Hi, we need a six-wheeled Mars rover prototype for the student rover contest, and for fairs afterwards. The team builds one a year in the university workshop. You do the driving platform, and the instrument people bring their own kit. The contest weighs everything together and stops at 50 kg, and I want 16 kg of that for payload. Their units measure up to 240 x 310 x 100 mm, go in from above, bolt down with four M6 screws on a 200 x 288 mm pattern, and need power and data.

The site is loose soil with stones and 20 degree slopes. It's dusty, with the odd shower. The rover should drive up those slopes, stay put on them with the power off, do at least 0.6 m/s and run for an hour on a charge. With any one wheel on a 100 mm stone, the other five must still be on the ground, and the body shouldn't pitch more than 6 degrees, because the instruments hate it. It has to turn on the spot between rocks. The rules want a red stop button on top that cuts power to every motor, and letting the button out again mustn't start anything.

It goes through a 900 mm door and into a van, so keep it within 1.4 m long, 0.9 m wide and 0.9 m high, antenna included. Students must be able to change a damaged wheel between runs with hand tools. We have 15,000 euros for everything we buy or send out. Hours in our own workshop cost nothing, but we can't pay for tooling that makes one set of parts. How it's built and who supplies what is up to you.

---

### What 50 kg asks of six wheels

The limit leaves 34 kg for the rover. My tally of pieces comes to about 39 kg, an estimate still to be weighed, so I size for 55 kg, or 540 N.

- 20° slope: 540 × sin 20° = 185 N; × 0.0875 m wheel radius / 6 = 2.7 N m a wheel.
- Bad landing: the whole 540 N on one front wheel, or on the two rear wheels of one side. A skid adds 100 N sideways at one tyre.

### Six wheels down, and a calm body

| Question | Option | At the brief's limits | Result |
|---|---|---|---|
| Suspension | Six sprung wheels | If a 100 mm stone may only double a wheel's 90 N, the rate is 0.9 N/mm: 100 mm of sag, and 29 mm more or less with the payload | Out |
| | Rocker and bogie each side | Levers alone share the load | Taken |
| Pitch | Bevel differential in the body | Bought gears for up to 32 N m a side, and a sealed gearbox to make | Out |
| | Bar pivoting on the deck | Top at 698 mm, below the antenna | Taken |
| Corner motor | Inside the wheel | Motor's tail and guard stick out to 111 mm from the wheel's centre, at stone height, and swings with the steering | Out |
| | Above the tyre, with a belt | Motor housing 180 mm above ground; legs, lower pulley and belt stay low, but within 95 mm of the centre | Taken |

The front wheel is 330 mm ahead of the rocker axis and the bogie pivot 347 mm behind it. The bogie's wheels are 493 mm apart. With the middle wheel on a 100 mm stone, the bogie tilts 11.7° and the rocker 5.8° the other way: 17.5° between them, where the stops allow 30°. With a front wheel up, its rocker pitches 8.5°, and the bar passes half of that to the body.

Body and payload weigh 32 kg, with their centre no more than 200 mm behind the rocker axis. That is at most 63 N m; over 0.235 m and two links it gives at most 134 N a link.

### Tubes and pivots

The rocker tube is worst loaded: 540 N × 0.271 m = 146 N m at the hub's mouth. A 25 × 3 mm tube (1,022 mm³) sees 143 MPa, or about 170 with the skid at the rear tyre, where 6061 yields near 275. A 2 mm wall would see 190 MPa. Tubes are bonded and pinned into milled blocks, so there is no welding to distort bores.

One fixed 25 mm shaft crosses the body and carries both rockers on 20 mm ends. Landing and a skid at the rear tyre together put 120 N m on its shoulder, or 153 MPa. 7075 yields near 500 MPa, so it bears that even with a notch factor of 2.5 at the sharp shoulder (383 MPa), and saves 1.2 kg against steel.

### Driving the corners and the middle

All six wheels use one bought gearmotor: 24 V, 70 W, 6.5 N m at 80 rpm, 12 N m peak, with a spring-applied brake. π × 0.175 m × 80/60 = 0.73 m/s. Six wheels push 446 N, or 0.83 of the weight, more than loose soil is likely to grip.

At a corner, a 1:1 belt on 24-tooth AT5 pulleys pulls 12 N m / 0.0191 m = 628 N at peak; its teeth bear 680 N. The pulley shaft has its own two bearings, so the gearbox gives only torque. The motor's tubular housing bolts to both fork legs and braces them 7.5 mm above the tyre.

On the middle wheel, the same arrangement would raise the fork's bridge 33 mm, into the bogie's tube. There the motor sits inside the wheel, in a fixed cup that is also the axle. This puts the inner leg in the front wheel's track.

### Turning on the spot

The corner wheels need 65°; the steering gives 90° each way. Twisting a standing tyre takes about 90 N × 0.8 × 28 mm = 2.0 N m. The servo stalls at 4.8 N m and sits directly on the steering shaft, which saves a gear stage. Two angular-contact bearings, set free of play, carry the fork.

### Payload, battery and stop

Two rails in a welded frame of 20 mm square tube carry the M6 nuts. The deck opening is 265 mm long, for a 240 mm payload. The battery holds 25.6 V × 9.6 Ah = 246 Wh, against an estimated mean of 205 W.

The stop button opens the circuit that holds in the main contactor and also feeds the brakes. Motors lose power and the springs close the brakes, without software. A separate start button must then be pressed.

The cooling fan is a motor too, and on the electronics' 5 V it would run on after a stop. So it is a 12 V fan on the steering servos' supply, which the contactor cuts. The electronics then get no cooling air, so their temperature after a stop has to be tested.

### Pieces for a single build

With one rover a year and no money for tooling, every mechanical piece we make comes from stock, sheet or a printer. The four corner units share the same pieces, and among the milled parts only the rocker hubs are handed.

| Pieces | Material | Process and what it asks |
|---|---|---|
| Frame tubes | 6063 | Sawn, drilled, welded; symmetric holes serve both sides |
| Suspension tubes | 6061 | Sawn, cross-drilled |
| Pivot and cross plates | 6061 | Laser-cut |
| Hubs, sockets, bridges, steering housings | 6061 | Milled; round inside corners |
| Fork legs | 7075 | Milled from 8 mm plate |
| Rocker shaft | 7075 | Turned from bright bar |
| Motor cups, guards, bar flanges | 6061 | Turned, drilled in a jig |
| Axles, pulley and steering shafts | 42CrMo4 | Turned, zinc-plated |
| Bogie pins | 303 stainless | Turned from hexagon bar |
| Floor, electronics deck, battery tray | 5052 | Laser-cut; tray bent |
| Body panels | Acrylic | Laser-cut |
| Rims, servo mounts, post spacers | PETG | Printed on a flat face |

Tyres, motors, servos, belts, 38 sealed bearings and the electrical units are bought.

### Cables over moving joints

Each loom leaves through its own floor gland, hangs in a slack loop past the pivot, and is tied along the tube or, at a middle wheel, clipped to the inner leg. Each corner has one plug.

### Building it and changing a wheel

Weld the frame; fit floor, battery and electronics; clamp the rocker shaft; close sides, nose and decks. Build each fork round its wheel on the bench, join the forks to the tubes, slide the rockers on, then fit the differential.

A whole corner comes off with two M5 screws and its plug. Its wheel then slides out once the motor's lead, both pulleys, the belt and the leg opposite the belt are off. A middle wheel slides off once its outer leg's two screws are out. Wheel bearings slide from their seats by hand.

### Check against the brief

| Target | Verdict |
|---|---|
| 50 kg with 16 kg payload | Missed: about 55 kg; some 11 kg of payload stays within the limit; see step 1 |
| Payload size, bolts, power and data | Met with the decks off: 240 × 310 × 100 mm, four M6 on 200 × 288 mm, a keyed plug on the rail |
| Climb 20° | Met on torque: 2.7 of 6.5 N m; grip to be tested |
| Hold 20° unpowered | Met on torque: brakes hold 10 N m a wheel |
| 0.6 m/s | Met: 0.73 |
| One hour | To be tested: 246 Wh for 205 Wh |
| Six wheels down on a 100 mm stone | Met for travel: 17.5° of 30°; missed for driving over one above 59 mm, see step 2 |
| Pitch of 6° | Met: 4.2° |
| Turn on the spot | Met for angle: 65° of 90°; steering torque to be tested |
| Stop and restart | Met by the circuit for all ten drive and steering motors and the cooling fan; the electronics' temperature after a stop to be tested |
| 1.4 × 0.9 × 0.9 m | Met: under 1.3 m with wheels turned, 0.79, 0.80 |
| Dust and showers | To be tested: sealed bearings, filtered fan. The 1 mm seam between the decks lies open above payload and electronics, and first needs a sealing strip, which isn't in the model yet |
| Wheel change | Met with hand tools, if spare wheels are kept with their bearings fitted; time to be tested |
| 15,000 euros | Not costed: bought parts and outside work must be priced before release; served by stock material, printed rims, shared corners and direct steering |

Weak spots that stay open:

- A stone over 59 mm that the front wheel has crossed can hit the middle wheel's inner leg. It must be steered round, which step 2 puts to the buyer.
- 120 N on a tyre's edge (4.8 N m / 40 mm) overpowers the steering, so a kerb met aslant turns the fork. A stronger servo or a gear stage must be worked out.
- A hard pull at the rear wheel can lift the middle one, so the controller must limit the rear motors to 6.5 N m while the middle ones run light; its software is still to be shown.
- The middle motors' leads hang to about 195 mm above ground and can catch. Their loops must be drawn up as far as the bogie's travel allows, and guarded.
- A skid in a bad landing presses a bogie's outer pivot bearing with about 2.9 kN, over its static rating of about 2.4 kN, so it may run rough afterwards. The rocker end must be widened to set its bearings further apart, or take larger ones.

### To be done next

None of this is in the model that follows. Both steps, and the weak spots, sealing strip and pricing above, hold up its release.

1. Take 5 kg out of the rover, first from the milled blocks, floor and panels, and work out each thinner section again for the bad landing. If it still weighs over 34 kg, the buyer must say how much payload to give up.
2. Ask the buyer whether stones over 59 mm may be steered round. If not, the middle wheels need the corners' belt drive, set further out, and a reshaped bogie, to be worked out within 0.9 m of width.

design.py (build123d, millimetres) builds the pieces and their assembly, and ends with product, the parts list, where each made piece names the folder of its shop programs. Its other words: bodies: what moves as one, the first standing still; joins: how the copies of a body hold; joints: a tree, each at 0 in the pose drawn; stops: copies that meet at the end of a range; loops: pins that close a linkage; couples: gears, screws, belts and cables; rolls: how it runs on the floor; cables: drawn only; order: each copy with the way it comes from, and how far; show: about six seconds of the product at work; along: threaded on before the wire is fixed; carries: the load of its use; yearly: how many are made in a year; spec: the ratings, loads, sizes and flows of such a product; drives: what moves each axis; tools: tool points with their payload. Part 1 of 4:

FILE: design.py
"""Six-wheel rocker-bogie rover. The nose points to -x, the left side is -y, and the rocker axis is at x = 0."""

import math
from collections import defaultdict

from build123d import *


# ---------------------------------------------------------------- standard parts
PITCH = {2: 0.4, 2.5: 0.45, 3: 0.5, 4: 0.7, 5: 0.8, 6: 1.0, 8: 1.25, 10: 1.5, 12: 1.75}  # ISO metric coarse
CLEAR = {2: 2.4, 2.5: 2.9, 3: 3.4, 4: 4.5, 5: 5.5, 6: 6.6, 8: 9.0}  # ISO 273 medium
CAP_HEAD = {2: (3.8, 1.5), 2.5: (4.5, 2), 3: (5.5, 2.5), 4: (7, 3), 5: (8.5, 4), 6: (10, 5)}  # ISO 4762: across, key
BUTTON_HEAD = {3: (5.7, 1.65, 2), 4: (7.6, 2.2, 2.5), 5: (9.5, 2.75, 3), 8: (14, 4.4, 5)}  # ISO 7380: across, high, key
BEARINGS = {"6901": (12, 24, 6, 15.8), "6902": (15, 28, 7, 19.2), "6809": (45, 58, 7, 48.5),  # bore, outside, width, inner ring
            "6001": (12, 28, 8, 17.1), "7202": (15, 35, 11, 22), "6004": (20, 42, 12, 27)}
SEATS = {size: round(outside - 0.02, 2) for size, (_, outside, _, _) in BEARINGS.items()}  # N7 round the outer rings
RINGS = {"6001": (29.4, 1.2, 2.9), "7202": (37, 1.5, 3.4), "6004": (44.5, 1.75, 4.1)}  # DIN 472: groove, thickness, width
RING_PLAY, END_PLAY, LEAD_IN = 0.1, 0.25, 0.5
END_SHORT = 0.5  # a shaft ends short of what its end screw or nut clamps
AXLE_JOURNAL, CARRIER_JOURNAL = 12.01, 15.01  # k6, where the load goes round the inner ring
CUP_JOURNAL, STEER_JOURNAL, ROCKER_JOURNAL, PIVOT_JOURNAL = 44.98, 14.98, 19.98, 11.98  # g6, where it doesn't: these slide in by hand
HUB_PLAY = 0.02  # off a shaft in a keyed hub
KEYS = {9: (3, 1.8, 1.4), 12: (4, 2.5, 1.8)}  # DIN 6885 by shaft: width and height, depth in the shaft, depth in the hub
KEYS[8] = KEYS[9]  # the gearmotor is sold with the next larger key
DOWEL_D, DOWEL_PRESS, DOWEL_SLIDE, DOWEL_LOOSE, DOWEL_L = 5, 4.98, 5.02, 5.1, 16
STOP_PIN_D, STOP_PIN_HOLE, STOP_PIN_L, STOP_PIN_IN, STOP_GROOVE_PLAY, STOP_GROOVE_DEPTH = 8, 7.97, 20, 4, 0.4, 5
SPRING_PIN_D, PIN_SINK = 5, 2
BOND = 0.2  # on the diameter, for the epoxy round a drawn tube
RIVET_NUTS, CLINCH_HOLE = {4: (6, 10), 6: (9, 14)}, 5.4  # across and long; the clinch nuts are M4
FRAME_CLEAR = 5.2  # round M4, for the scatter of the welded frame and the growth of acrylic

# ---------------------------------------------------------------- axes
TYRE_D, TYRE_W = 175, 80
AXLE_Z = TYRE_D / 2
ROCKER_Y, ROCKER_Z = 245, 425
FRONT_X, MIDDLE_X, REAR_X = -330, 192, 685
MIDDLE_Y = 332
FRONT_SLOPE, REAR_SLOPE, BOGIE_SLOPE = 30, 21, 25
FRONT_REACH, BOGIE_REACH = 292, 372  # from the rocker axis along each tube, to the front socket and to the bogie pivot
BOGIE_X = BOGIE_REACH * math.cos(math.radians(REAR_SLOPE))
BOGIE_Z = ROCKER_Z - BOGIE_REACH * math.sin(math.radians(REAR_SLOPE))
POST_Y, BAR_X, BAR_Z = 213, 176, 660
ROCKER_RANGE, BOGIE_RANGE, STEER_RANGE, STEER_STOP = 16, 30, 90, 95  # each way
FRONT_LEFT_STEER = 15

# ---------------------------------------------------------------- wheels
RIM_D, RIM_FLANGE, BARREL_D, BARREL_BORE = 100, 5, 84, 68
RIM_SCREWS, RIM_PCD, RIM_BOSS_D, RIM_BOSS_L = 6, 76, 32, 20
HEX_AF, HEX_PLAY, HEX_START, HEX_END, AXLE_STEP_D = 17, 0.3, 18, 37, 14.5  # 17 mm wheel hexagon
TREAD_ROWS, TREAD_DEPTH, KNOB_W, SHOULDER_R = 32, 4, 9, 22
FORK_HALF, LEG_W, LEG_T, LEG_FOOT, LEG_RAIL, LEG_WINDOW = 50, 42, 8, 18, 12, 28
BRIDGE_T, BRIDGE_SCREW_X, BRIDGE_DOWEL_X = 10, 7, 16
CORNER_TOP, MIDDLE_TOP = 150, 117  # the bridges' top faces, above the axle
AXLE_SEAT = LEG_T - 1  # the depth of a leg's bearing seat, which puts the bearing in the leg's middle plane
AXLE_SHOULDER = FORK_HALF + AXLE_SEAT - BEARINGS["6901"][2]
FREE_SHOULDER = AXLE_SHOULDER - END_PLAY  # of the bearing that floats in its seat
GEARBOX_D, GEARBOX_L, CAN_D, CAN_L, BRAKE_L, ENCODER_L = 36, 44, 32, 56, 14, 8
MOTOR_PILOT, MOTOR_PCD, MOTOR_SHAFT_D, MOTOR_SHAFT_L, MOTOR_KEY, MOTOR_WALL = 22, 28, 8, 24, (5, 23), 4
MOTOR_BACK = -GEARBOX_L - CAN_L - BRAKE_L - ENCODER_L
MOTOR_SOCKET = Vector(0, 14.5, MOTOR_BACK + ENCODER_L / 2)

# ---------------------------------------------------------------- belt drive, places outward from the drive leg's inner face
# 16 AT5-350 on 24 teeth: twelve teeth in mesh bear 680 N, and the motor's peak of 12 N m pulls 630 N.
BELT_L, BELT_PITCH, BELT_W, BELT_T = 350, 5, 16, 1.5
PULLEY_TEETH, PULLEY_D, PULLEY_FLANGE_D, PULLEY_L, PULLEY_BORE, PULLEY_AT = 24, 37, 42, 19, 12, 21
PULLEY_KEY = (PULLEY_AT + 1, PULLEY_AT + 17)
PULLEY_TIP, END_THREAD = PULLEY_AT + PULLEY_L - END_SHORT, 11
MOTOR_Z = (BELT_L - PULLEY_TEETH * BELT_PITCH) / 2
CARRIER_D, CARRIER_L, CARRIER_T, CARRIER_LIP, CARRIER_BEARINGS = 32, 20, 4, 24, (-2.5, 11.5)
CARRIER_SCREWS = [(x, y) for x in (-16, 16) for y in (-16, 16)]
MOTOR_PLATE_T, MOTOR_HEAD_ROOM, TENSION_TRAVEL = 6, 6.5, 1.5  # the carrier slides this far each way
MOTOR_FACE = -CARRIER_T - MOTOR_PLATE_T
BRACE_D, BRACE_FLANGE_T, BRACE_END = 40, 8, -2 * FORK_HALF  # the motor's housing, from leg to leg
DRAW_SCREW = MOTOR_FACE + MOTOR_PLATE_T / 2
SOCKET_END = MOTOR_FACE + MOTOR_SHAFT_L + 1  # of the pulley shaft's reamed bore
SOCKET_DRILL, DRILL_END = MOTOR_SHAFT_D - 0.2, SOCKET_END + 0.6

# ---------------------------------------------------------------- middle drive, places outboard of the wheel's centre
CUP_FACE, CUP_D, CUP_BORE, CUP_FLANGE_D, CUP_FLANGE_T, CUP_PCD, CUP_THREAD = 18, 42, 37, 54, 14, 46, 10
HUB_START, HUB_FLANGE_D, HUB_PCD, HUB_BOSS_D, HUB_HEX_END, HUB_BORE, HUB_BORE_END = 27, 50, 40, 28, 41, 17.5, 44
DRIVE_HEX = (CUP_FACE + MOTOR_KEY[0], HUB_HEX_END - 1)
RIM_SEAT, SLEEVE_FLANGE_D, SLEEVE_T, SLEEVE_LIP = 62, 85, 2, 55  # the rim is bored after printing, for the bearing's steel sleeve
SLEEVE_FACE, SLEEVE_SHOULDER = -TYRE_W / 2 - SLEEVE_T, BEARINGS["6809"][2] - TYRE_W / 2
GUARD_D, GUARD_T, GUARD_SPIGOT, GUARD_HOLE = 38, 3, LEG_T + 3, 14
MIDDLE_INNER = 80  # the inner leg's face, inboard of the wheel's centre
CLIP_Z = 88  # of the leads' clip on that leg, above the axle

# ---------------------------------------------------------------- steering head, heights above the axle, +x away from the tube
STEER_FLANGE_D, STEER_FLANGE_T, STEER_PCD, STEER_TIP_D, STEER_THREAD = 36, 6, 28, 9, 15
HEAD_Z, TONGUE_TOP, BLOCK_TOP, WALL_TOP, MOUNT_TOP = 157, 165, 195, 221, 231
HEAD_X, TONGUE_X, HEAD_W, WALL_T, GUSSET_SLOPE = (-22, 30), -52, 56, 6, 20
GUSSET_X = HEAD_X[0] - (WALL_TOP - TONGUE_TOP) * math.tan(math.radians(GUSSET_SLOPE))
MOUNT_X = (-18, 38)
MOUNT_SCREWS = [(x, s * (HEAD_W - WALL_T) / 2) for x in (-11, 23) for s in (-1, 1)]
SERVO_X, SERVO_W, SERVO_H, HORN_D, HORN_T, HORN_PCD = (-12, 36), 30, 34, 22, 3, 16
SERVO_SCREWS = [(x, y) for x in (16, 31) for y in (-11, 11)]
COUPLING_D, COUPLING_L, COUPLING_RIM, COUPLING_SCREW_Z = 25, 16, 2, 5
COUPLING_Z = MOUNT_TOP - HORN_T - COUPLING_L
STEER_KEY, STEER_STOP_R = (COUPLING_Z + 1, COUPLING_Z + 13), 22.5
SOCKET_SCREWS, SOCKET_FOOT_TOP, REAR_MOUTH_X = [(-32, -8), (-32, 8)], 188, -78

# ---------------------------------------------------------------- rocker and bogie
TUBE_D, TUBE_WALL, SOCKET_DEPTH, SOCKET_W, BLEND_R = 25, 3, 28, 32, 6.5
SOCKET_BORE = TUBE_D + BOND
HUB_W, HUB_ARM, DRUM_R, DRUM_RISE, DRUM_IN, RING_D, RING_H, HUB_BLEND = 34, 82, 42, 7, 45, 56, 5, 10
PAD_W, PAD_TOP, PAD_T, PAD_IN, HUB_RECESS = 50, 49, 15, 57, 2
ROCKER_STOP_R = 28
HUB_POCKET_R, HUB_POCKET_W, HUB_POCKET_ARC, HUB_POCKET_DEPTH = 32, 13, (5, 35), 50  # start and span in degrees
END_L, END_H, END_W, BOGIE_STOP_R = 64, 36, 34, 22
ARM_L, ARM_H, TAIL_X, TAIL_DROP, TAIL_W, CHEEK_T, CHEEK_X = 62, 34, (20, 54), 12, 36.2, 12, -30
TAIL_SCREWS, TAIL_HOLE = [(27, 9), (48, 9)], 5.2
TAIL_DOWELS = [(25, 1), (49, 1)]  # they line the arm up with the tail, and carry the bogie's moment
ARM_Y = ROCKER_Y + (TAIL_W + SOCKET_W) / 2
BOGIE_PIN_D, BOGIE_PIN_HEAD, BOGIE_PIN_THREAD = 11.97, 5, 16
BOGIE_GRIP = SOCKET_W + TAIL_W + CHEEK_T + 0.2  # the nut seats on the pin's shoulder, clear of the cheek
MIDDLE_REACH, BLOCK_BACK, BLOCK_SCREWS = 141, -20, [(-12, -8), (-12, 8)]  # from the bogie pivot along the tube to the middle block
SHAFT_D, CLAMP_W, CLAMP_T, CLAMP_LOW, CLAMP_HIGH, CLAMP_GAP, CLAMP_SCREW_X = 25, 84, 17, 36, 20, 1, 33
CLAMP_BOLTS = [(-18, -22), (18, -22)]

# ---------------------------------------------------------------- post, link and differential
SPACER_D, SPACER_H, POST_SCREWS = 48, 37, [(x, y) for x in (-19, 19) for y in (-18, 18)]
POST_FLANGE_T, POST_D, POST_H, POST_BORE, POST_FLOOR, POST_CAP_T, POST_PCD = 10, 42, 60, 26, 36, 6, 34
ROD_D, ROD_PLAY, ROD_FOOT, ROD_SCREW_Z, CONE_H = 10, 0.05, 26, 7, 18
BALL_D, BALL_W, BALL_NECK, EYE_D, EYE_W, EYE_REACH, EYE_THREAD = 14, 16, 8.4, 22, 6, 30, 14  # M6 rod end, bore 6
POST_Z = ROCKER_Z + PAD_TOP + SPACER_H
ROD_L = BAR_Z - BALL_W / 2 - CONE_H - POST_Z - ROD_FOOT
LINK_W, LINK_END, LINK_MID, LINK_SLOT, LINK_WEB, LINK_NUT_T, LINK_LUG, LINK_LUG_R = 18, 12, 24, 9, 14, 3, (24, 11), 4
LINK_L = BAR_X - 2 * (EYE_REACH + LINK_NUT_T)
HOUSING_A, HOUSING_HALF, HOUSING_R, HOUSING_BORE, HOUSING_RECESS, HOUSING_SINK = 76, 34, 22, 40, 12, 6
BAR_D, BAR_WALL, BAR_END, BAR_PCD = 40, 2, 184, 58
BAR_FLANGE_D, BAR_FLANGE_T, BAR_COLLAR_D, BAR_COLLAR_L, BAR_SOCKET = 70, 6, 46, 26, 22
BAR_START = HOUSING_HALF + BAR_COLLAR_L - BAR_SOCKET
PLUG_L, PLUG_SUNK = 20, 3
PLUG_Y = BAR_END - PLUG_SUNK - PLUG_L
PIVOT_D, PIVOT_PRESS, PIVOT_HEAD_D, PIVOT_HEAD_T = 20, 0.04, 26, 3
FOOT_W, FOOT_T, FOOT_SCREWS = 80, 19, [(x, y) for x in (-30, 30) for y in (-32, 32)]

# ---------------------------------------------------------------- frame and panels
BOX, BOX_WALL, FRAME_HALF = 20, 2, 180  # square tube
FRAME_X, FRAME_Z = (-46, 501), (336, 597)
RAIL_Y, SILL_X, MID_CROSS_X = FRAME_HALF - BOX / 2, -216, 110
PANEL_T, FRONT_DECK_T, PLATE_T, FLOOR_T, TRAY_T = 3, 5, 6, 2, 3
BODY_HALF, SIDE_X, SIDE_Z, SEAM_X = FRAME_HALF + PANEL_T, -36, 330, 232
NOSE_X, NOSE_TOP, NOSE_SLOPE, NOSE_RAIL_X, NOSE_POST_HOLE_Z = -230, 530, 17, -226, 380
NOSE_GAP, REAR_GAP = 2, 1.5  # each side, for the scatter of the welded frame
NOSE_INSIDE = FRAME_HALF + NOSE_GAP
NOSE_HALF, NOSE_Z = NOSE_INSIDE + PANEL_T, FRAME_Z[0] + BOX
NOSE_FOOT_X = NOSE_X - (NOSE_TOP - NOSE_Z) * math.tan(math.radians(NOSE_SLOPE))
NOSE_FRONT_L = (NOSE_TOP - NOSE_Z) / math.cos(math.radians(NOSE_SLOPE))
LID_TAB, FRONT_TABS, TAB_PLAY = (-167, -113), [(30, 60), (120, 150)], 0.3
# Each row of rivet nuts is symmetric along its tube, so that one piece serves both sides.
SILL_SIDE, SILL_UNDER = (-200, -10, 295, 485), (-180, 35, 250, 465)
RAIL_SIDE, RAIL_TOP = (-10, 227.5, 465), (16, 213, 242, 439)
NOSE_RAIL_SIDE, NOSE_RAIL_TOP = (-196, -76), (-212, -60)
CROSS_SIDE, CROSS_TOP = (-100, 100), (-118, 118)
PIVOT_PLATE_END = 66
PAYLOAD_X, PAYLOAD_Z, PAYLOAD_PITCH, PAYLOAD_RAIL_X = 200, 475, 200, (PIVOT_PLATE_END - BOX, FRAME_X[1] - BOX)
DECK_PLUG_X = 420  # the stop's leads unplug here, so that the rear deck comes off
PAYLOAD_RAIL_W, PAYLOAD_WALL, PAYLOAD_NUT_Y = 40, 1.5, 144  # the nuts lie 16 inside the top rails, clear for setting tool and driver
PAYLOAD_Y = FRAME_HALF - PLATE_T - PAYLOAD_RAIL_W / 2
PAYLOAD_NUTS = [(PAYLOAD_X + s * PAYLOAD_PITCH / 2, PAYLOAD_NUT_Y - PAYLOAD_Y) for s in (-1, 1)]
DECK_Z = FRAME_Z[1] + PANEL_T
GLAND_D, GLAND_Y = 20, 143  # M20 x 1.5, in the floor
GLAND_X = {"front motor": 200, "rear motor": 300, "rear servo": 335, "front servo": 370, "middle motor": 440}
FLOOR_GLANDS = [(x, s * GLAND_Y) for x in GLAND_X.values() for s in (-1, 1)]
PANEL_HOLE = 22.3  # 22 mm control devices
STOP_AT, STOP_BOX, STOP_BOX_H, STOP_HEAD_D = (465, 144), 70, 16, 40
STOP_SCREWS = [(RAIL_TOP[-1], RAIL_Y), (FRAME_X[1] - BOX / 2, CROSS_TOP[-1])]
BEACON_AT, BEACON_D, BEACON_BASE_H, BEACON_DOME_H, BEACON_PLATE_T = (460, -138), 38, 15, 25, 8
BEACON_PLATE = [(398, -181), (486, -181), (486, -168), (502, -168), (502, -72), (464, -72), (394, -152)]
ANTENNA_AT, ANTENNA_D, ANTENNA_L, ANTENNA_THREAD = (470, -90), 17, 190, 10
FAN_AT, ISOLATOR_AT, START_AT, CHARGE_AT = (-60, 490), (100, 440), (52, 440), (10, 440)  # on the rear panel
FAN_A, FAN_T, FAN_PITCH, FILTER_T, FILTER_H, OUTLET_AT = 80, 25, 71.5, 3, 9, (20, 0)  # the outlet is in the floor

# ---------------------------------------------------------------- inside, all
BATTERY_X, BATTERY_SIZE, SHEET_T, BEND_R = -122, (77, 181, 160), 2, 2
STRAP_W, STRAP_FOOT, PAD_FREE, PAD_FITTED = 24, 26, 4, 2.8
TRAY_LIP, TRAY_FLARE_L, TRAY_FLARE = 18, 16, 30  # upright, then flared to lead the battery in from 8 mm aside
STRAP_H = BATTERY_SIZE[2] + PAD_FITTED
STRAP_SCREWS = [(0, s * (BATTERY_SIZE[1] / 2 + 18)) for s in (-1, 1)]
TRAY_X, TRAY_HALF = (MID_CROSS_X - BOX / 2, FRAME_X[1] - 2), 128
TRAY_Z = NOSE_Z + TRAY_T
EAR_T, EAR_L, UNIT_LEDGE, BOARD_LEDGE = 3, 12, 6, 10
UNITS = {  # length, width and height of each case, and the places of its copies
    "Main fuse": ((44, 26, 24), [(-81, 140)]),
    "Shunt regulator": ((66, 52, 30), [(45, -90)]),
    "Motor driver": ((60, 62, 22), [(168, -82), (168, 0), (168, 82)]),
    "Charge fuse": ((44, 22, 24), [(258, 90)]),
    "Control fuses": ((44, 44, 24), [(258, 46)]),
    "Contactor": ((44, 44, 52), [(258, -6)]),
    "Fuse block": ((48, 86, 26), [(258, -78)]),
    "Servo converter": ((50, 64, 30), [(346, 92)]),
    "Logic converter": ((44, 40, 20), [(346, -102)]),
    "Computer": ((64, 92, 28), [(436, 62)]),
    "Radio": ((56, 60, 22), [(436, -80)]),
    "Navigation unit": ((36, 34, 14), [(436, -16)]),
}
FLOOR_UNITS, DECK_UNITS = list(UNITS)[:2], list(UNITS)[2:]  # the main fuse stands beside the battery, and the floor cools the braking resistor
BOARD_T, BOARD_LIFT = 1.6, 8
BOARDS = {  # size, place on the electronics deck, and the places of its plugs
    "Controller board": ((76, 80), (346, -38), {"5 V": (29, 22), "computer": (29, 7), "fan": (29, -7), "beacon": (29, -21), "bus out": (-12, 34),
                                                "sense": (-29, -22), "driver 1": (-29, -7), "driver 2": (-29, 8), "driver 3": (-29, 23)}),
    "Servo board": ((76, 50), (346, 30), {"12 V": (0, 18), "bus in": (-32, -3), "front left servo": (-21, -16), "front right servo": (-7, -16),
                                          "rear left servo": (7, -16), "rear right servo": (21, -16)}),
}
BOARD_HOLES = {name: [(sx * (size[0] / 2 - 5), sy * (size[1] / 2 - 5)) for sx in (-1, 1) for sy in (-1, 1)] for name, (size, _, _) in BOARDS.items()}

X, Y, Z = Vector(1, 0, 0), Vector(0, 1, 0), Vector(0, 0, 1)
UP = (Align.CENTER, Align.CENTER, Align.MIN)
DOWN = (Align.CENTER, Align.CENTER, Align.MAX)


# ================================================================ features that many pieces share
def xz(r, angle):
    """A point of the side view, r from the origin; the angle runs from +x towards +z."""
    return Vector(r * math.cos(math.radians(angle)), 0, r * math.sin(math.radians(angle)))


def flat(point):
    return point.X, point.Z


def circle_of(pcd, count=4, start=45):
    return [(pcd / 2 * math.cos(a), pcd / 2 * math.sin(a)) for a in (math.radians(start + k * 360 / count) for k in range(count))]


def level(points, z):
    return [Vector(x, y, z) for x, y in points]


def beside(points, y):
    return [Vector(x, y, z) for x, z in points]


def block(xs, ys, zs, mode=Mode.ADD):
    with Locations((min(xs), min(ys), min(zs))):
        Box(*(abs(b - a) for a, b in (xs, ys, zs)), align=Align.MIN, mode=mode)


def boss(points, way, d, height):
    with Locations(*[Plane(p, z_dir=way) for p in points]):
        Cylinder(d / 2, height, align=UP)


def bore(points, way, d, depth, lead_in=0):
    """Holes that start at the points and run along way."""
    with Locations(*[Plane(p, z_dir=way) for p in points]):
        Cylinder(d / 2, depth, align=UP, mode=Mode.SUBTRACT)
        if lead_in:
            Cone(d / 2 + lead_in, d / 2, lead_in, align=UP, mode=Mode.SUBTRACT)


def tapped(points, way, d, depth):
    """Blind threads, drilled three pitches deeper."""
    bore(points, way, d, depth)
    bore(points, way, d - PITCH[d], depth + 3 * PITCH[d])


def bearing_bore(a, b, size, sunk=0):
    """One bore from a to b for two bearings, each against a retaining ring; the one at a lies sunk below the face."""
    way, (groove, thick, _) = (b - a).normalized(), RINGS[size]
    for mouth, inward, depth in ((a, way, BEARINGS[size][2] + sunk), (b, -way, BEARINGS[size][2])):
        bore([mouth], inward, SEATS[size], (b - a).length / 2 + 1, LEAD_IN)
        bore([mouth + inward * (depth - RING_PLAY)], inward, groove, thick + RING_PLAY)


def tube_socket(mouth, out, across):
    """A socket that opens along out, with the hole of its spring pin."""
    bore([mouth], -out, SOCKET_BORE, SOCKET_DEPTH, LEAD_IN)
    bore([mouth - out * SOCKET_DEPTH / 2 + across * 32], -across, SPRING_PIN_D, 64)


def stop_groove(plane, r, middle, swing, pin=STOP_PIN_D):
    """A curved groove into the plane, whose ends stop a pin after swing degrees each way."""
    swing -= math.degrees(STOP_GROOVE_PLAY / 2 / r)
    with BuildSketch(plane) as groove:
        with BuildLine():
            path = CenterArc((0, 0), r, middle - swing, 2 * swing)
        SlotArc(path, pin + STOP_GROOVE_PLAY)
    extrude(groove.sketch, -STOP_GROOVE_DEPTH, mode=Mode.SUBTRACT)


def turned(outline, mode=Mode.ADD):
    """A body of revolution about z from (diameter, z) points."""
    with BuildSketch(Plane.XZ) as half:
        Polygon(*[(d / 2, z) for d, z in outline], align=None)
    revolve(half.sketch, Axis.Z, mode=mode)


def hexagon(af, z0, z1, mode=Mode.ADD):
    """A hexagonal prism with two flats square to y."""
    with BuildSketch(Plane.XY.offset(z0)) as section:
        RegularPolygon(af / 2, 6, major_radius=False)
    extrude(section.sketch, z1 - z0, mode=mode)


def key_plane(d, span):
    """The floor of the key slot on the +x side of a shaft along z."""
    return Plane((d / 2 - KEYS[d][1], 0, sum(span) / 2), x_dir=Z, z_dir=X)


def parallel_key(plane, d, span, mode=Mode.ADD):
    """A key with round ends, or the slot for it."""
    with BuildSketch(plane) as key:
        SlotOverall(span[1] - span[0], KEYS[d][0])
    extrude(key.sketch, KEYS[d][0], mode=mode)


def key_slot(d, span):
    parallel_key(key_plane(d, span), d, span, Mode.SUBTRACT)


def keyway(d, span):
    """On the +x side of a bore along z."""
    width, _, deep = KEYS[d]
    block((0, d / 2 + deep), (-width / 2, width / 2), span, Mode.SUBTRACT)


def corners_near(sketch, *points):
    """The corners of a sketch under way that lie nearest to the points."""
    return [sketch.vertices().sort_by_distance((*p, 0))[0] for p in points]


def hollow_corners(sketch):
    """The corners at which a sketch's outline turns inward."""
    face = sketch.faces()[0]
    probes = lambda v: sum(face.is_inside((v.X + x, v.Y + y, 0)) for x, y in circle_of(1, 36, 3))
    return [v for v in face.outer_wire().vertices() if probes(v) > 18]


def mirrored(part):
    with BuildPart() as other:
        add(part)
        mirror(about=Plane.XZ, mode=Mode.REPLACE)
    return other.part


# ================================================================ wheels: axis z, +z outboard
RIM_HOLES, RIM_PILOT, RIM_PILOT_L, RIM_CLEAR = circle_of(RIM_PCD, RIM_SCREWS, 0), 2.8, 15, 3.9  # for tapping screws 3.5


def rim_disc_and_boss(side):
    """A rim's face with the boss that takes the hexagon."""
    face = side * TYRE_W / 2
    turned([(0, face), (RIM_D - 1, face), (RIM_D, face - side * 0.5), (RIM_D, face - side * RIM_FLANGE), (RIM_BOSS_D + 8, face - side * RIM_FLANGE),
            (RIM_BOSS_D, face - side * (RIM_FLANGE + 4)), (RIM_BOSS_D, face - side * RIM_BOSS_L), (0, face - side * RIM_BOSS_L)])
    hexagon(HEX_AF + HEX_PLAY, 0, side * (HEX_END + END_PLAY), Mode.SUBTRACT)
    bore([(0, 0, face)], -Z * side, AXLE_STEP_D + 0.5, RIM_FLANGE)


def rim_barrel():
    inner = TYRE_W / 2 - RIM_FLANGE
    turned([(BARREL_BORE, -inner), (BARREL_D, -inner), (BARREL_D, inner - 1), (BARREL_D - 2, inner), (BARREL_BORE, inner)])
    bore(level(RIM_HOLES, inner), -Z, RIM_PILOT, RIM_PILOT_L)


def make_rim():
    with BuildPart() as rim:
        rim_disc_and_boss(-1)
        rim_barrel()
    return rim.part


def make_middle_rim():
    face, end = -TYRE_W / 2, SLEEVE_SHOULDER + SLEEVE_T
    with BuildPart() as rim:  # its inboard face takes the bearing's sleeve
        turned([(RIM_SEAT + 1, face), (RIM_D - 1, face), (RIM_D, face + 0.5), (RIM_D, face + RIM_FLANGE), (BARREL_BORE, face + RIM_FLANGE), (BARREL_BORE, end),
                (RIM_SEAT, end), (RIM_SEAT, face + LEAD_IN)])
        rim_barrel()
        bore(level(RIM_HOLES, face), Z, RIM_PILOT, RIM_PILOT_L)
    return rim.part


def make_bearing_sleeve():
    """Steel, so that it keeps its grip on the 6809's outer ring when the motor cup is warm; screwed to the middle rim."""
    face, end, outside = -TYRE_W / 2, SLEEVE_SHOULDER + SLEEVE_T, RIM_SEAT - 0.05
    with BuildPart() as sleeve:
        turned([(0, SLEEVE_FACE), (SLEEVE_FLANGE_D, SLEEVE_FACE), (SLEEVE_FLANGE_D, face), (outside, face), (outside, end - LEAD_IN), (outside - 1, end), (0, end)])
        bore([(0, 0, SLEEVE_FACE)], Z, SEATS["6809"], SLEEVE_SHOULDER - SLEEVE_FACE, LEAD_IN)
        bore([(0, 0, end)], -Z, SLEEVE_LIP, SLEEVE_T)
        bore(level(RIM_HOLES, SLEEVE_FACE), Z, RIM_CLEAR, SLEEVE_T)
    return sleeve.part


def cover_pilot_and_holes():
    inner = TYRE_W / 2 - RIM_FLANGE
    turned([(BARREL_BORE - 6, inner), (BARREL_BORE - 0.4, inner), (BARREL_BORE - 0.4, inner - 3), (BARREL_BORE - 1.4, inner - 4), (BARREL_BORE - 6, inner - 4)])
    bore(level(RIM_HOLES, TYRE_W / 2), -Z, RIM_CLEAR, RIM_FLANGE)


def make_rim_cover():
    with BuildPart() as cover:
        rim_disc_and_boss(1)
        cover_pilot_and_holes()
    return cover.part


def make_middle_rim_cover():
    face = TYRE_W / 2
    with BuildPart() as cover:
        turned([(0, face), (RIM_D - 1, face), (RIM_D, face - 0.5), (RIM_D, face - RIM_FLANGE), (0, face - RIM_FLANGE)])
        cover_pilot_and_holes()
        bore([(0, 0, face)], -Z, HUB_BOSS_D + 0.2, RIM_FLANGE, LEAD_IN)
        bore(level(circle_of(HUB_PCD), face), -Z, CLEAR[4], RIM_FLANGE)
    return cover.part


def tyre_section(radius, half, shoulder, bead_r, bead_half, mode=Mode.ADD):
    round_shoulder = [(radius - shoulder + p.X, half - shoulder + p.Z) for p in (xz(shoulder, angle) for angle in (0, 30, 60, 90))]  # in three cones
    side = [*round_shoulder, (RIM_D / 2 + 8, half), (RIM_D / 2 + 1, bead_half), (bead_r, bead_half)]
    with BuildSketch(Plane.XZ) as section:
        Polygon(*[(r, -z) for r, z in side[::-1]], *side, align=None)
    revolve(section.sketch, Axis.Z, mode=mode)


def foam_section(mode=Mode.ADD):
    tyre_section(TYRE_D / 2 - TREAD_DEPTH - 3, TYRE_W / 2 - 4, SHOULDER_R - 5, BARREL_D / 2 + 0.1, TYRE_W / 2 - RIM_FLANGE - 4, mode)


def make_tyre():
    bead = TYRE_W / 2 - RIM_FLANGE
    with BuildPart() as row:  # one zigzag row of three knobs
        with BuildSketch(Plane.YZ.offset(TYRE_D / 2 - 17)):
            for line in ([(1, -44), (1, -31), (-3, -22), (1, -15)], [(3, -12), (-3, -4), (3, 4), (-3, 12)], [(-1, 15), (3, 22), (-1, 31), (-1, 44)]):
                Polygon(*[(y + KNOB_W / 2, z) for y, z in line], *[(y - KNOB_W / 2, z) for y, z in line[::-1]], align=None)
        extrude(amount=20)
    with BuildPart() as tyre:
        tyre_section(TYRE_D / 2 - TREAD_DEPTH, TYRE_W / 2, SHOULDER_R - 2, BARREL_D / 2 + 0.1, bead)
        with PolarLocations(0, TREAD_ROWS, 180 / TREAD_ROWS):
            add(row.part)
        tyre_section(TYRE_D / 2, TYRE_W / 2 + 2, SHOULDER_R + 2, BARREL_D / 2, bead + 1, Mode.INTERSECT)
        foam_section(Mode.SUBTRACT)
    return tyre.part


def make_tyre_foam():
    with BuildPart() as foam:
        foam_section()
    return foam.part


def pulley_seat(shoulder, origin=0):
    """The (diameter, z) points of a pulley's seat, from a shoulder to the axis."""
    d, tip = PULLEY_BORE - HUB_PLAY, origin + PULLEY_TIP
    return [(d, shoulder), (d, tip - LEAD_IN), (d - 1, tip), (0, tip)]


AXLE_KEY = [FORK_HALF + z for z in PULLEY_KEY]


def make_axle():
    """Corner axle, with the pulley's seat at +z. Both bearings are pressed on, and their standing outer rings slide into the legs."""
    free, stub, seat = -FREE_SHOULDER, FORK_HALF + LEG_T + 1, FORK_HALF + AXLE_SEAT
    with BuildPart() as axle:
        turned([(0, -stub), (11, -stub), (AXLE_JOURNAL, LEAD_IN - stub), (AXLE_JOURNAL, free), (AXLE_STEP_D, free), (AXLE_STEP_D, AXLE_SHOULDER), (AXLE_JOURNAL, AXLE_SHOULDER),
                (AXLE_JOURNAL, seat), *pulley_seat(seat + LEAD_IN, FORK_HALF)])
        hexagon(HEX_AF, -HEX_END, -HEX_START)
        hexagon(HEX_AF, HEX_START, HEX_END)
        key_slot(PULLEY_BORE, AXLE_KEY)
        tapped([(0, 0, FORK_HALF + PULLEY_TIP)], -Z, 5, END_THREAD)
    return axle.part


def make_pulley_spacer():
    with BuildPart() as spacer:
        Cylinder(8, PULLEY_AT - AXLE_SEAT, align=UP)
        bore([(0, 0, 0)], Z, PULLEY_BORE + 0.2, PULLEY_AT - AXLE_SEAT)
    return spacer.part


def make_pulley_shaft():
    """Carries the belt's pull in two 6902 bearings, so that the gearmotor's shaft, keyed into its bore, gives only torque."""
    start, collar = MOTOR_FACE + MOTOR_KEY[0], (CARRIER_BEARINGS[0] + BEARINGS["6902"][2], CARRIER_BEARINGS[1])
    with BuildPart() as shaft:
        turned([(0, start), (14, start), (CARRIER_JOURNAL, start + LEAD_IN), (CARRIER_JOURNAL, collar[0]), (18, collar[0]), (18, collar[1]), (CARRIER_JOURNAL, collar[1]),
                (CARRIER_JOURNAL, PULLEY_AT - 0.3), (14.4, PULLEY_AT), *pulley_seat(PULLEY_AT)])
        bore([(0, 0, start)], Z, MOTOR_SHAFT_D, SOCKET_END - start, LEAD_IN)
        turned([(0, SOCKET_END), (SOCKET_DRILL, SOCKET_END), (SOCKET_DRILL, DRILL_END), (0, DRILL_END + 0.3 * SOCKET_DRILL)], Mode.SUBTRACT)
        bore([(0, 0, SOCKET_END - 1)], X, 4, CARRIER_JOURNAL)  # the keyway's run-out
        keyway(MOTOR_SHAFT_D, (start, SOCKET_END - 1))
        key_slot(PULLEY_BORE, PULLEY_KEY)
        tapped([(0, 0, PULLEY_TIP)], -Z, 5, END_THREAD)
    return shaft.part


def carrier_plate(z, thick):
    with BuildSketch(Plane.XY.offset(z)) as square:
        RectangleRounded(LEG_W, LEG_W, 4)
    extrude(square.sketch, thick)


def make_carrier():
    """Holds the pulley shaft's bearings; its nose slides in the drive leg's slot."""
    _, outside, width, _ = BEARINGS["6902"]
    with BuildPart() as carrier:
        carrier_plate(-CARRIER_T, CARRIER_T)
        turned([(0, 0), (CARRIER_D, 0), (CARRIER_D, CARRIER_L), (0, CARRIER_L)])
        bore([(0, 0, -CARRIER_T)], Z, outside, CARRIER_T + CARRIER_BEARINGS[1] + width + RING_PLAY, LEAD_IN)  # H7
        bore([(0, 0, 0)], Z, CARRIER_LIP, CARRIER_L)
        bore(level(CARRIER_SCREWS, 0), -Z, CLEAR[4], CARRIER_T)
    return carrier.part


def make_motor_housing():
    """A tube round the gearmotor, bolted to both legs: it takes the moment of the overhung belt, and braces the fork just above the tyre.
    With the carrier's flange it is as long as the bridge, within 0.02. Its spigot shuts the carrier's bearings in, and the draw screw goes into its top."""
    floor, flanges = MOTOR_FACE + MOTOR_WALL, (BRACE_END, -CARRIER_T - BRACE_FLANGE_T)
    with BuildPart() as housing:
        boss([(0, 0, BRACE_END)], Z, BRACE_D, -CARRIER_T - BRACE_END)
        for z in flanges:
            carrier_plate(z, BRACE_FLANGE_T)
            bore(level(CARRIER_SCREWS, z), Z, 4, BRACE_FLANGE_T)
        boss([(0, 0, -CARRIER_T)], Z, BEARINGS["6902"][1] - 0.03, CARRIER_T + CARRIER_BEARINGS[0])
        bore([(0, 0, BRACE_END)], Z, CUP_BORE, MOTOR_FACE - BRACE_END, LEAD_IN)
        bore([(0, 0, floor)], Z, CARRIER_LIP, MOTOR_PLATE_T)
        bore(level(circle_of(MOTOR_PCD), floor), Z, MOTOR_HEAD_ROOM, MOTOR_PLATE_T)
        bore([(0, 0, MOTOR_FACE)], Z, MOTOR_PILOT, MOTOR_WALL, LEAD_IN)
        bore(level(circle_of(MOTOR_PCD), MOTOR_FACE), Z, CLEAR[3], MOTOR_WALL)
        bore([(0, 0, DRAW_SCREW)], Y, 3, LEG_W / 2)
    return housing.part


def make_middle_hub():
    """Screwed to the rim's cover; its stub runs in the outer leg, and the drive hexagon floats in its socket."""
    cover, neck, tip = TYRE_W / 2 - RIM_FLANGE, FORK_HALF - 2.5, FORK_HALF + LEG_T + 1
    with BuildPart() as hub:
        turned([(0, HUB_START), (HUB_FLANGE_D, HUB_START), (HUB_FLANGE_D, cover), (HUB_BOSS_D, cover), (HUB_BOSS_D, neck - 1), (HUB_BOSS_D - 2, neck), (AXLE_STEP_D, neck),
                (AXLE_STEP_D, FREE_SHOULDER), (AXLE_JOURNAL, FREE_SHOULDER), (AXLE_JOURNAL, tip - LEAD_IN), (11, tip), (0, tip)])
        bore([(0, 0, HUB_START)], Z, HUB_BORE, HUB_BORE_END - HUB_START, 1.5)
        hexagon(HEX_AF + HEX_PLAY, HUB_START, HUB_HEX_END, Mode.SUBTRACT)
        bore(level(circle_of(HUB_PCD), HUB_START), Z, 4, cover - HUB_START)
    return hub.part


def make_drive_hexagon():
    """Keyed to the middle gearmotor's shaft; the set screw only keeps its place."""
    with BuildPart() as drive:
        hexagon(HEX_AF, *DRIVE_HEX)
        bore([(0, 0, DRIVE_HEX[0])], Z, MOTOR_SHAFT_D, DRIVE_HEX[1] - DRIVE_HEX[0], LEAD_IN)
        keyway(MOTOR_SHAFT_D, DRIVE_HEX)
        bore([(0, 0, sum(DRIVE_HEX) / 2)], Y, 3, HEX_AF / 2)
    return drive.part


def make_motor_cup():
    """The middle wheel's fixed axle, with the gearmotor inside."""
    back, front, shoulder = -MIDDLE_INNER, CUP_FACE + MOTOR_WALL, -TYRE_W / 2
    journal, collar = shoulder + BEARINGS["6809"][2] + 1, BEARINGS["6809"][0] + 3
    with BuildPart() as cup:
        turned([(0, back), (CUP_FLANGE_D, back), (CUP_FLANGE_D, back + CUP_FLANGE_T), (collar, back + CUP_FLANGE_T), (collar, shoulder), (CUP_JOURNAL, shoulder),
                (CUP_JOURNAL, journal), (CUP_D, journal + 3), (CUP_D, front - 1), (CUP_D - 2, front), (0, front)])
        bore([(0, 0, back)], Z, CUP_BORE, CUP_FACE - back, LEAD_IN)
        bore([(0, 0, front)], -Z, MOTOR_PILOT, MOTOR_WALL)
        bore(level(circle_of(MOTOR_PCD), front), -Z, CLEAR[3], MOTOR_WALL)
        tapped(level(circle_of(CUP_PCD), back), Z, 4, CUP_THREAD)
    return cup.part


GUARD_FACE, GUARD_FLOOR = -MIDDLE_INNER - LEG_T, CUP_FACE + MOTOR_BACK - 4
GUARD_CABLE = CUP_FACE + MOTOR_SOCKET.Z


def make_motor_guard():
    """Keeps stones off the middle motor's brake, encoder and plug; its spigot centres the cup on the leg."""
    spigot, mouth, end = CUP_BORE - 0.05, GUARD_FACE + GUARD_SPIGOT, GUARD_FLOOR - GUARD_T
    with BuildPart() as guard:
        turned([(0, end), (GUARD_D - 4, end), (GUARD_D, end + 2), (GUARD_D, GUARD_FACE - GUARD_T), (CUP_FLANGE_D, GUARD_FACE - GUARD_T), (CUP_FLANGE_D, GUARD_FACE),
                (spigot, GUARD_FACE), (spigot, mouth - LEAD_IN), (spigot - 1, mouth), (0, mouth)])
        bore([(0, 0, mouth)], -Z, CAN_D + 1, mouth - GUARD_FLOOR, LEAD_IN)
        bore(level(circle_of(CUP_PCD), GUARD_FACE), -Z, CLEAR[4], GUARD_T)
        bore([(0, 0, GUARD_CABLE)], Y, GUARD_HOLE, GUARD_D)
    return guard.part


# ================================================================ forks: legs lie flat, inner face at z = 0, axle at the origin, +y up
def leg_plate(top, windows, disc=0):
    """A leg with its row of triangular windows and the holes for the bridge's screws and dowels."""
    with BuildSketch() as outline:
        with Locations((0, -LEG_FOOT)):
            Rectangle(LEG_W, top + LEG_FOOT, align=(Align.CENTER, Align.MIN))
        fillet(outline.vertices().group_by(Axis.Y)[0], 6)
        if disc:
            Circle(disc / 2)
            fillet(hollow_corners(outline), 10)
    extrude(outline.sketch, LEG_T)
    for k, y in enumerate(windows):
        side = (-1) ** k * (LEG_W / 2 - LEG_RAIL)
        with BuildSketch() as window:
            Polygon((side, y - LEG_WINDOW / 2), (side, y + LEG_WINDOW / 2), (-side * 1.3, y), align=None)
            fillet(window.vertices(), 3.5)
        extrude(window.sketch, LEG_T, dir=Z, mode=Mode.SUBTRACT)
    bore([(s * BRIDGE_SCREW_X, top - BRIDGE_T / 2, 0) for s in (-1, 1)], Z, CLEAR[5], LEG_T)
    bore([(s * BRIDGE_DOWEL_X, top - BRIDGE_T / 2, 0) for s in (-1, 1)], Z, DOWEL_SLIDE, LEG_T, LEAD_IN)


AXLE_CLEAR, CORNER_WINDOWS = 20, (26, 48, 70)


def axle_seat():
    bore([(0, 0, 0)], Z, BEARINGS["6901"][1], AXLE_SEAT, LEAD_IN)  # H7: the leg slides off its bearing by hand
    bore([(0, 0, 0)], Z, AXLE_CLEAR, LEG_T)


def tension_slots(points, d):
    """Upright slots about the motor's axis, in which the carrier slides to tension the belt."""
    with BuildSketch() as slots:
        with Locations(*[(x, MOTOR_Z + y) for x, y in points]):
            SlotCenterToCenter(2 * TENSION_TRAVEL, d, rotation=90)
    extrude(slots.sketch, LEG_T, mode=Mode.SUBTRACT)


def make_drive_leg():
    with BuildPart() as leg:
        leg_plate(CORNER_TOP, CORNER_WINDOWS)
        axle_seat()
        tension_slots([(0, 0)], CARRIER_D + 0.1)
        tension_slots(CARRIER_SCREWS, CLEAR[4])
    return leg.part


def make_idle_leg():
    with BuildPart() as leg:
        leg_plate(CORNER_TOP, CORNER_WINDOWS)
        axle_seat()
        tension_slots([(0, 0)], CAN_D + 1)
        tension_slots(CARRIER_SCREWS, CLEAR[4])
    return leg.part


def make_middle_outer_leg():
    with BuildPart() as leg:
        leg_plate(MIDDLE_TOP, (34, 60, 86))
        axle_seat()
    return leg.part


def make_middle_inner_leg():
    with BuildPart() as leg:
        leg_plate(MIDDLE_TOP, (56,), disc=CUP_FLANGE_D + 2)
        bore([(0, 0, 0)], Z, CUP_BORE, LEG_T, LEAD_IN)
        bore(level(circle_of(CUP_PCD), 0), Z, CLEAR[4], LEG_T)
    return leg.part


def bridge_bar(y0, y1):
    """A bridge, its top face at z = 0. At each end two dowels line up a leg and take its moment, and two screws hold it on."""
    block((-LEG_W / 2, LEG_W / 2), (y0, y1), (-BRIDGE_T, 0))
    for y, way in ((y0, Y), (y1, -Y)):
        tapped([(s * BRIDGE_SCREW_X, y, -BRIDGE_T / 2) for s in (-1, 1)], way, 5, 12)
        bore([(s * BRIDGE_DOWEL_X, y, -BRIDGE_T / 2) for s in (-1, 1)], way, DOWEL_PRESS, DOWEL_L - LEG_T)


def make_corner_bridge():
    with BuildPart() as bridge:
        bridge_bar(-FORK_HALF, FORK_HALF)
        bore([(0, 0, 0)], -Z, 12, BRIDGE_T, LEAD_IN)
        bore(level(circle_of(STEER_PCD), 0), -Z, CLEAR[4], BRIDGE_T)
        bore([(0, s * STEER_STOP_R, 0) for s in (-1, 1)], -Z, DOWEL_PRESS, BRIDGE_T)  # for the stop pin, one for each hand
        bore([(0, -FORK_HALF - DRAW_SCREW, 0)], -Z, CLEAR[3], BRIDGE_T)
    return bridge.part


def make_middle_bridge():
    """+y is inboard."""
    with BuildPart() as bridge:
        bridge_bar(-FORK_HALF, MIDDLE_INNER)
        with BuildSketch():
            RectangleRounded(28, 46, 3.5)
        extrude(amount=-BRIDGE_T, mode=Mode.SUBTRACT)
        bore([(s * x, MIDDLE_Y - ARM_Y + y, 0) for x, y in BLOCK_SCREWS for s in (-1, 1)], -Z, CLEAR[5], BRIDGE_T)  # a pair for each hand
    return bridge.part


# ================================================================ steering heads: origin on the steering axis at axle height
def make_steering_shaft():
    """Runs in two 7202 angular-contact bearings, back to back, which two thin nuts set free of play."""
    top, flange, shoulder, tip = COUPLING_Z + COUPLING_L - 2, CORNER_TOP + STEER_FLANGE_T, BLOCK_TOP - END_SHORT, STEER_TIP_D - HUB_PLAY
    with BuildPart() as shaft:
        turned([(0, CORNER_TOP - 5), (10.95, CORNER_TOP - 5), (11.95, CORNER_TOP - 4.5), (11.95, CORNER_TOP), (STEER_FLANGE_D, CORNER_TOP), (STEER_FLANGE_D, flange),
                (20, flange), (20, HEAD_Z), (STEER_JOURNAL + 0.6, HEAD_Z), (STEER_JOURNAL, HEAD_Z + 0.3), (STEER_JOURNAL, shoulder - LEAD_IN), (14, shoulder),
                *thread_end(12, shoulder, STEER_THREAD, 1)[:-1], (tip, shoulder + STEER_THREAD), (tip, top - LEAD_IN), (tip - 1, top), (0, top)])
        bore(level(circle_of(STEER_PCD), flange), -Z, 4, STEER_FLANGE_T)
        key_slot(STEER_TIP_D, STEER_KEY)
    return shaft.part


def make_steering_housing():
    half = HEAD_W / 2
    with BuildPart() as housing:
        with BuildSketch(Plane.XY.offset(HEAD_Z)) as base:
            Polygon((HEAD_X[1], -half), (HEAD_X[1], half), (TONGUE_X, half), (TONGUE_X, -half), align=None)
            chamfer(base.vertices().group_by(Axis.X)[0], 8)
        extrude(amount=TONGUE_TOP - HEAD_Z)
        block(HEAD_X, (-half, half), (HEAD_Z, WALL_TOP))
        with BuildSketch(Plane.XZ):  # the walls slope down to the tongue
            Polygon((GUSSET_X, TONGUE_TOP), (HEAD_X[0], TONGUE_TOP), (HEAD_X[0], WALL_TOP), align=None)
        extrude(amount=half, both=True)
        with BuildSketch(Plane.XY.offset(TONGUE_TOP)):
            with Locations((HEAD_X[0], 0)):
                RectangleRounded(HEAD_W, HEAD_W - 2 * WALL_T, 6, align=(Align.MAX, Align.CENTER))
        extrude(amount=BLOCK_TOP - TONGUE_TOP, mode=Mode.SUBTRACT)
        block((TONGUE_X, HEAD_X[1]), (WALL_T - half, half - WALL_T), (BLOCK_TOP, WALL_TOP), Mode.SUBTRACT)
        bearing_bore(Z * HEAD_Z, Z * BLOCK_TOP, "7202")
        stop_groove(Plane((0, 0, HEAD_Z), x_dir=X, z_dir=-Z), STEER_STOP_R, -90, STEER_STOP, DOWEL_D)
        tapped(level(MOUNT_SCREWS, WALL_TOP), -Z, 3, 8)
        bore(level(SOCKET_SCREWS, TONGUE_TOP), -Z, 5, TONGUE_TOP - HEAD_Z)
    return housing.part

def make_coupling():
    """Its rim fits over the servo's horn, and so centres the servo on the steering shaft before the mount is screwed down."""
    with BuildPart() as coupling:
        Cylinder(COUPLING_D / 2, COUPLING_L + COUPLING_RIM, align=UP)
        bore([(0, 0, COUPLING_L + COUPLING_RIM)], -Z, HORN_D, COUPLING_RIM, LEAD_IN)  # H7
        bore([(0, 0, 0)], Z, STEER_TIP_D, COUPLING_L, LEAD_IN)
        keyway(STEER_TIP_D, (0, COUPLING_L))
        bore(level(circle_of(HORN_PCD), 0), Z, CLEAR[2], COUPLING_L)
        bore([(COUPLING_D / 2, 0, COUPLING_SCREW_Z)], -X, 4, COUPLING_D / 2)
    return coupling.part


def make_servo_mount():
    thick = MOUNT_TOP - WALL_TOP
    with BuildPart() as mount:
        with BuildSketch(Plane.XY.offset(WALL_TOP)):
            with Locations((sum(MOUNT_X) / 2, 0)):
                RectangleRounded(MOUNT_X[1] - MOUNT_X[0], HEAD_W + 2, 3)
        extrude(amount=thick)
        bore([(0, 0, WALL_TOP)], Z, COUPLING_D + 2, thick)
        bore(level(MOUNT_SCREWS, WALL_TOP), Z, CLEAR[3], thick)
        bore(level(SERVO_SCREWS, WALL_TOP), Z, CLEAR[2.5], thick)
    return mount.part


FRONT_MOUTH = Vector(FRONT_X - xz(FRONT_REACH, 180 + FRONT_SLOPE).X, 0, ROCKER_Z - AXLE_Z + xz(FRONT_REACH, 180 + FRONT_SLOPE).Z)
REAR_MOUTH = Vector(REAR_MOUTH_X, 0, BOGIE_Z - TAIL_DROP - AXLE_Z)


def make_front_socket():
    out, across = xz(1, 180 - FRONT_SLOPE), xz(1, 90 - FRONT_SLOPE)
    high, low = FRONT_MOUTH + across * SOCKET_W / 2, FRONT_MOUTH - across * SOCKET_W / 2
    knee, heel = flat(high - out * (high.Z - SOCKET_FOOT_TOP) / out.Z), flat(low - out * (low.Z - TONGUE_TOP) / out.Z)
    with BuildPart() as socket:
        with BuildSketch(Plane.XZ) as side:
            Polygon((HEAD_X[0], TONGUE_TOP), (HEAD_X[0], SOCKET_FOOT_TOP), knee, flat(high), flat(low), heel, align=None)
            fillet(corners_near(side, knee), BLEND_R)
        extrude(amount=SOCKET_W / 2, both=True)
        tube_socket(FRONT_MOUTH, out, across)
        bore(level(SOCKET_SCREWS, SOCKET_FOOT_TOP), -Z, CLEAR[5], SOCKET_FOOT_TOP - TONGUE_TOP)
    return socket.part


def make_rear_socket():
    high, low, knee = REAR_MOUTH.Z + SOCKET_W / 2, REAR_MOUTH.Z - SOCKET_W / 2, (-42, SOCKET_FOOT_TOP)
    with BuildPart() as socket:
        with BuildSketch(Plane.XZ) as side:
            Polygon((HEAD_X[0], TONGUE_TOP), (HEAD_X[0], SOCKET_FOOT_TOP), knee, (REAR_MOUTH_X + SOCKET_DEPTH + 3, high),
                    (REAR_MOUTH_X, high), (REAR_MOUTH_X, low - 2), (TONGUE_X, TONGUE_TOP), align=None)
            fillet(corners_near(side, knee), BLEND_R)
        extrude(amount=SOCKET_W / 2, both=True)
        tube_socket(REAR_MOUTH, -X, Z)
        bore(level(SOCKET_SCREWS, SOCKET_FOOT_TOP), -Z, CLEAR[5], SOCKET_FOOT_TOP - TONGUE_TOP)
    return socket.part


# ================================================================ rockers and bogies: origin on the pivot, in the tubes' plane
def round_tube(length, d, wall, pins):
    """A tube along x from 0, drilled across at pins: (place, direction)."""
    with BuildPart() as tube:
        with BuildSketch(Plane.YZ):
            Circle(d / 2)
            Circle(d / 2 - wall, mode=Mode.SUBTRACT)
        extrude(amount=length)
        for x, across in pins:
            bore([X * x + across * d], -across, SPRING_PIN_D, 2 * d)
    return tube.part


def suspension_tube(between_mouths, far_pin=Z):
    length = between_mouths + 2 * SOCKET_DEPTH
    return round_tube(length, TUBE_D, TUBE_WALL, [(SOCKET_DEPTH / 2, Z), (length - SOCKET_DEPTH / 2, far_pin)])


def make_front_tube():
    return suspension_tube(FRONT_REACH - HUB_ARM)


def make_rocker_tube():
    return suspension_tube(BOGIE_REACH - END_L - HUB_ARM)


def make_middle_tube():
    return suspension_tube(MIDDLE_REACH - ARM_L, Y)


def make_rear_tube():
    return suspension_tube(REAR_X + REAR_MOUTH_X - BOGIE_X - TAIL_X[1])


def hub_drum():
    with Locations((0, DRUM_RISE)):
        Circle(DRUM_R)
    Rectangle(PAD_W, PAD_TOP, align=(Align.CENTER, Align.MIN))


def make_left_hub():
    outer, arms = -HUB_W / 2 - RING_H, (180 + FRONT_SLOPE, -REAR_SLOPE)
    with BuildPart() as hub:
        with BuildSketch(Plane.XZ) as side:
            hub_drum()
            for angle in arms:
                with Locations(Rot(0, 0, angle)):
                    Rectangle(HUB_ARM, HUB_W, align=(Align.MIN, Align.CENTER))
            fillet(hollow_corners(side), HUB_BLEND)
        extrude(amount=HUB_W / 2, both=True)
        with BuildSketch(Plane.XZ) as drum:
            hub_drum()
            fillet(hollow_corners(drum), HUB_BLEND)
        extrude(amount=-DRUM_IN)
        with BuildSketch(Plane.XZ):
            add(drum.sketch_local)
            with Locations((0, PAD_TOP)):
                Rectangle(PAD_W, PAD_T, align=(Align.CENTER, Align.MAX), mode=Mode.INTERSECT)
        extrude(amount=-PAD_IN)
        boss([(0, 0, 0)], -Y, RING_D, -outer)
        bearing_bore(Y * outer, Y * DRUM_IN, "6004", HUB_RECESS)
        stop_groove(Plane((0, DRUM_IN, 0), x_dir=X, z_dir=Y), ROCKER_STOP_R, 90, ROCKER_RANGE)
        with BuildSketch(Plane.XZ.offset(-DRUM_IN)):  # two pockets in the inboard face save weight
            with BuildLine():
                path = CenterArc((0, 0), HUB_POCKET_R, *HUB_POCKET_ARC)
            SlotArc(path, HUB_POCKET_W)
            mirror(about=Plane.YZ)
        extrude(amount=HUB_POCKET_DEPTH, dir=-Y, mode=Mode.SUBTRACT)
        for angle in arms:
            tube_socket(xz(HUB_ARM, angle), xz(1, angle), xz(1, angle + 90))
        tapped([(x, ROCKER_Y - POST_Y + y, PAD_TOP) for x, y in POST_SCREWS], -Z, 4, 10)
    return hub.part


def make_right_hub():
    return mirrored(make_left_hub())


def make_rocker_end():
    """Its socket opens towards -x."""
    with BuildPart() as end:
        with BuildSketch(Plane.XZ):
            Rectangle(END_L, END_H, align=(Align.MAX, Align.CENTER))
            Circle(END_H / 2)
        extrude(amount=END_W / 2, both=True)
        bearing_bore(-Y * END_W / 2, Y * END_W / 2, "6001")
        for s in (-1, 1):
            stop_groove(Plane((0, s * END_W / 2, 0), x_dir=X, z_dir=Y * s), BOGIE_STOP_R, 180, BOGIE_RANGE)
        tube_socket(-X * END_L, -X, Z)
    return end.part


def make_bogie_arm():
    out, across, half = xz(1, 180 + BOGIE_SLOPE), xz(1, 90 + BOGIE_SLOPE), ARM_H / 2
    kink = half * math.tan(math.radians(BOGIE_SLOPE / 2))
    with BuildPart() as arm:
        with BuildSketch(Plane.XZ) as side:
            Polygon((TAIL_X[1], -half), (TAIL_X[1], half), (-kink, half), flat(out * ARM_L + across * half), flat(out * ARM_L - across * half), (kink, -half), align=None)
            fillet(corners_near(side, (kink, -half)), BLEND_R)
        extrude(amount=SOCKET_W / 2, both=True)
        for face in (-Y, Y):
            bore([face * SOCKET_W / 2], -face, 12, SOCKET_W, LEAD_IN)
            bore(beside(TAIL_DOWELS, face.Y * SOCKET_W / 2), -face, DOWEL_SLIDE, SOCKET_W, LEAD_IN)
        bore(beside(TAIL_SCREWS, -SOCKET_W / 2), Y, TAIL_HOLE, SOCKET_W)
        tube_socket(out * ARM_L, out, across)
    return arm.part


def make_bogie_tail():
    with BuildPart() as tail:
        block(TAIL_X, (-TAIL_W / 2, TAIL_W / 2), (-TAIL_DROP - ARM_H / 2, ARM_H / 2))
        bore(beside(TAIL_SCREWS, -TAIL_W / 2), Y, TAIL_HOLE, TAIL_W)
        for out in (-Y, Y):
            bore(beside(TAIL_DOWELS, out.Y * TAIL_W / 2), -out, DOWEL_PRESS, DOWEL_L / 2, LEAD_IN)
        tube_socket(Vector(TAIL_X[1], 0, -TAIL_DROP), X, Z)
        bore([(TAIL_X[1] - SOCKET_DEPTH / 2, 0, ARM_H / 2)], -Z, SPRING_PIN_D, PIN_SINK, PIN_SINK)
    return tail.part


BOGIE_STOP = xz(BOGIE_STOP_R, 180 - REAR_SLOPE)


def make_bogie_cheek():
    with BuildPart() as cheek:
        with BuildSketch(Plane.XZ) as side:
            with Locations((CHEEK_X, 0)):
                Rectangle(TAIL_X[1] - CHEEK_X, ARM_H, align=(Align.MIN, Align.CENTER))
            fillet(side.vertices(), 2)
        extrude(amount=CHEEK_T / 2, both=True)
        for out in (-Y, Y):  # the pivot pin locates the cheek, and the dowels only keep it from turning
            bore([out * CHEEK_T / 2], -out, 12, CHEEK_T, LEAD_IN)
            bore(beside(TAIL_DOWELS, out.Y * CHEEK_T / 2), -out, DOWEL_LOOSE, CHEEK_T, LEAD_IN)
        bore([BOGIE_STOP - Y * CHEEK_T / 2], Y, STOP_PIN_HOLE, CHEEK_T)
        bore(beside(TAIL_SCREWS, -CHEEK_T / 2), Y, 5, CHEEK_T)
    return cheek.part


def thread_end(d, shoulder, length, way):
    """The (diameter, z) points of a threaded end, from its shoulder to the axis, with relief and chamfer."""
    root, relief = round(d - 1.5 * PITCH[d], 1), 2 * PITCH[d]
    return [(root, shoulder), (root, shoulder + way * relief), (d, shoulder + way * relief), (d, shoulder + way * (length - (d - root) / 2)), (root, shoulder + way * length), (0, shoulder + way * length)]
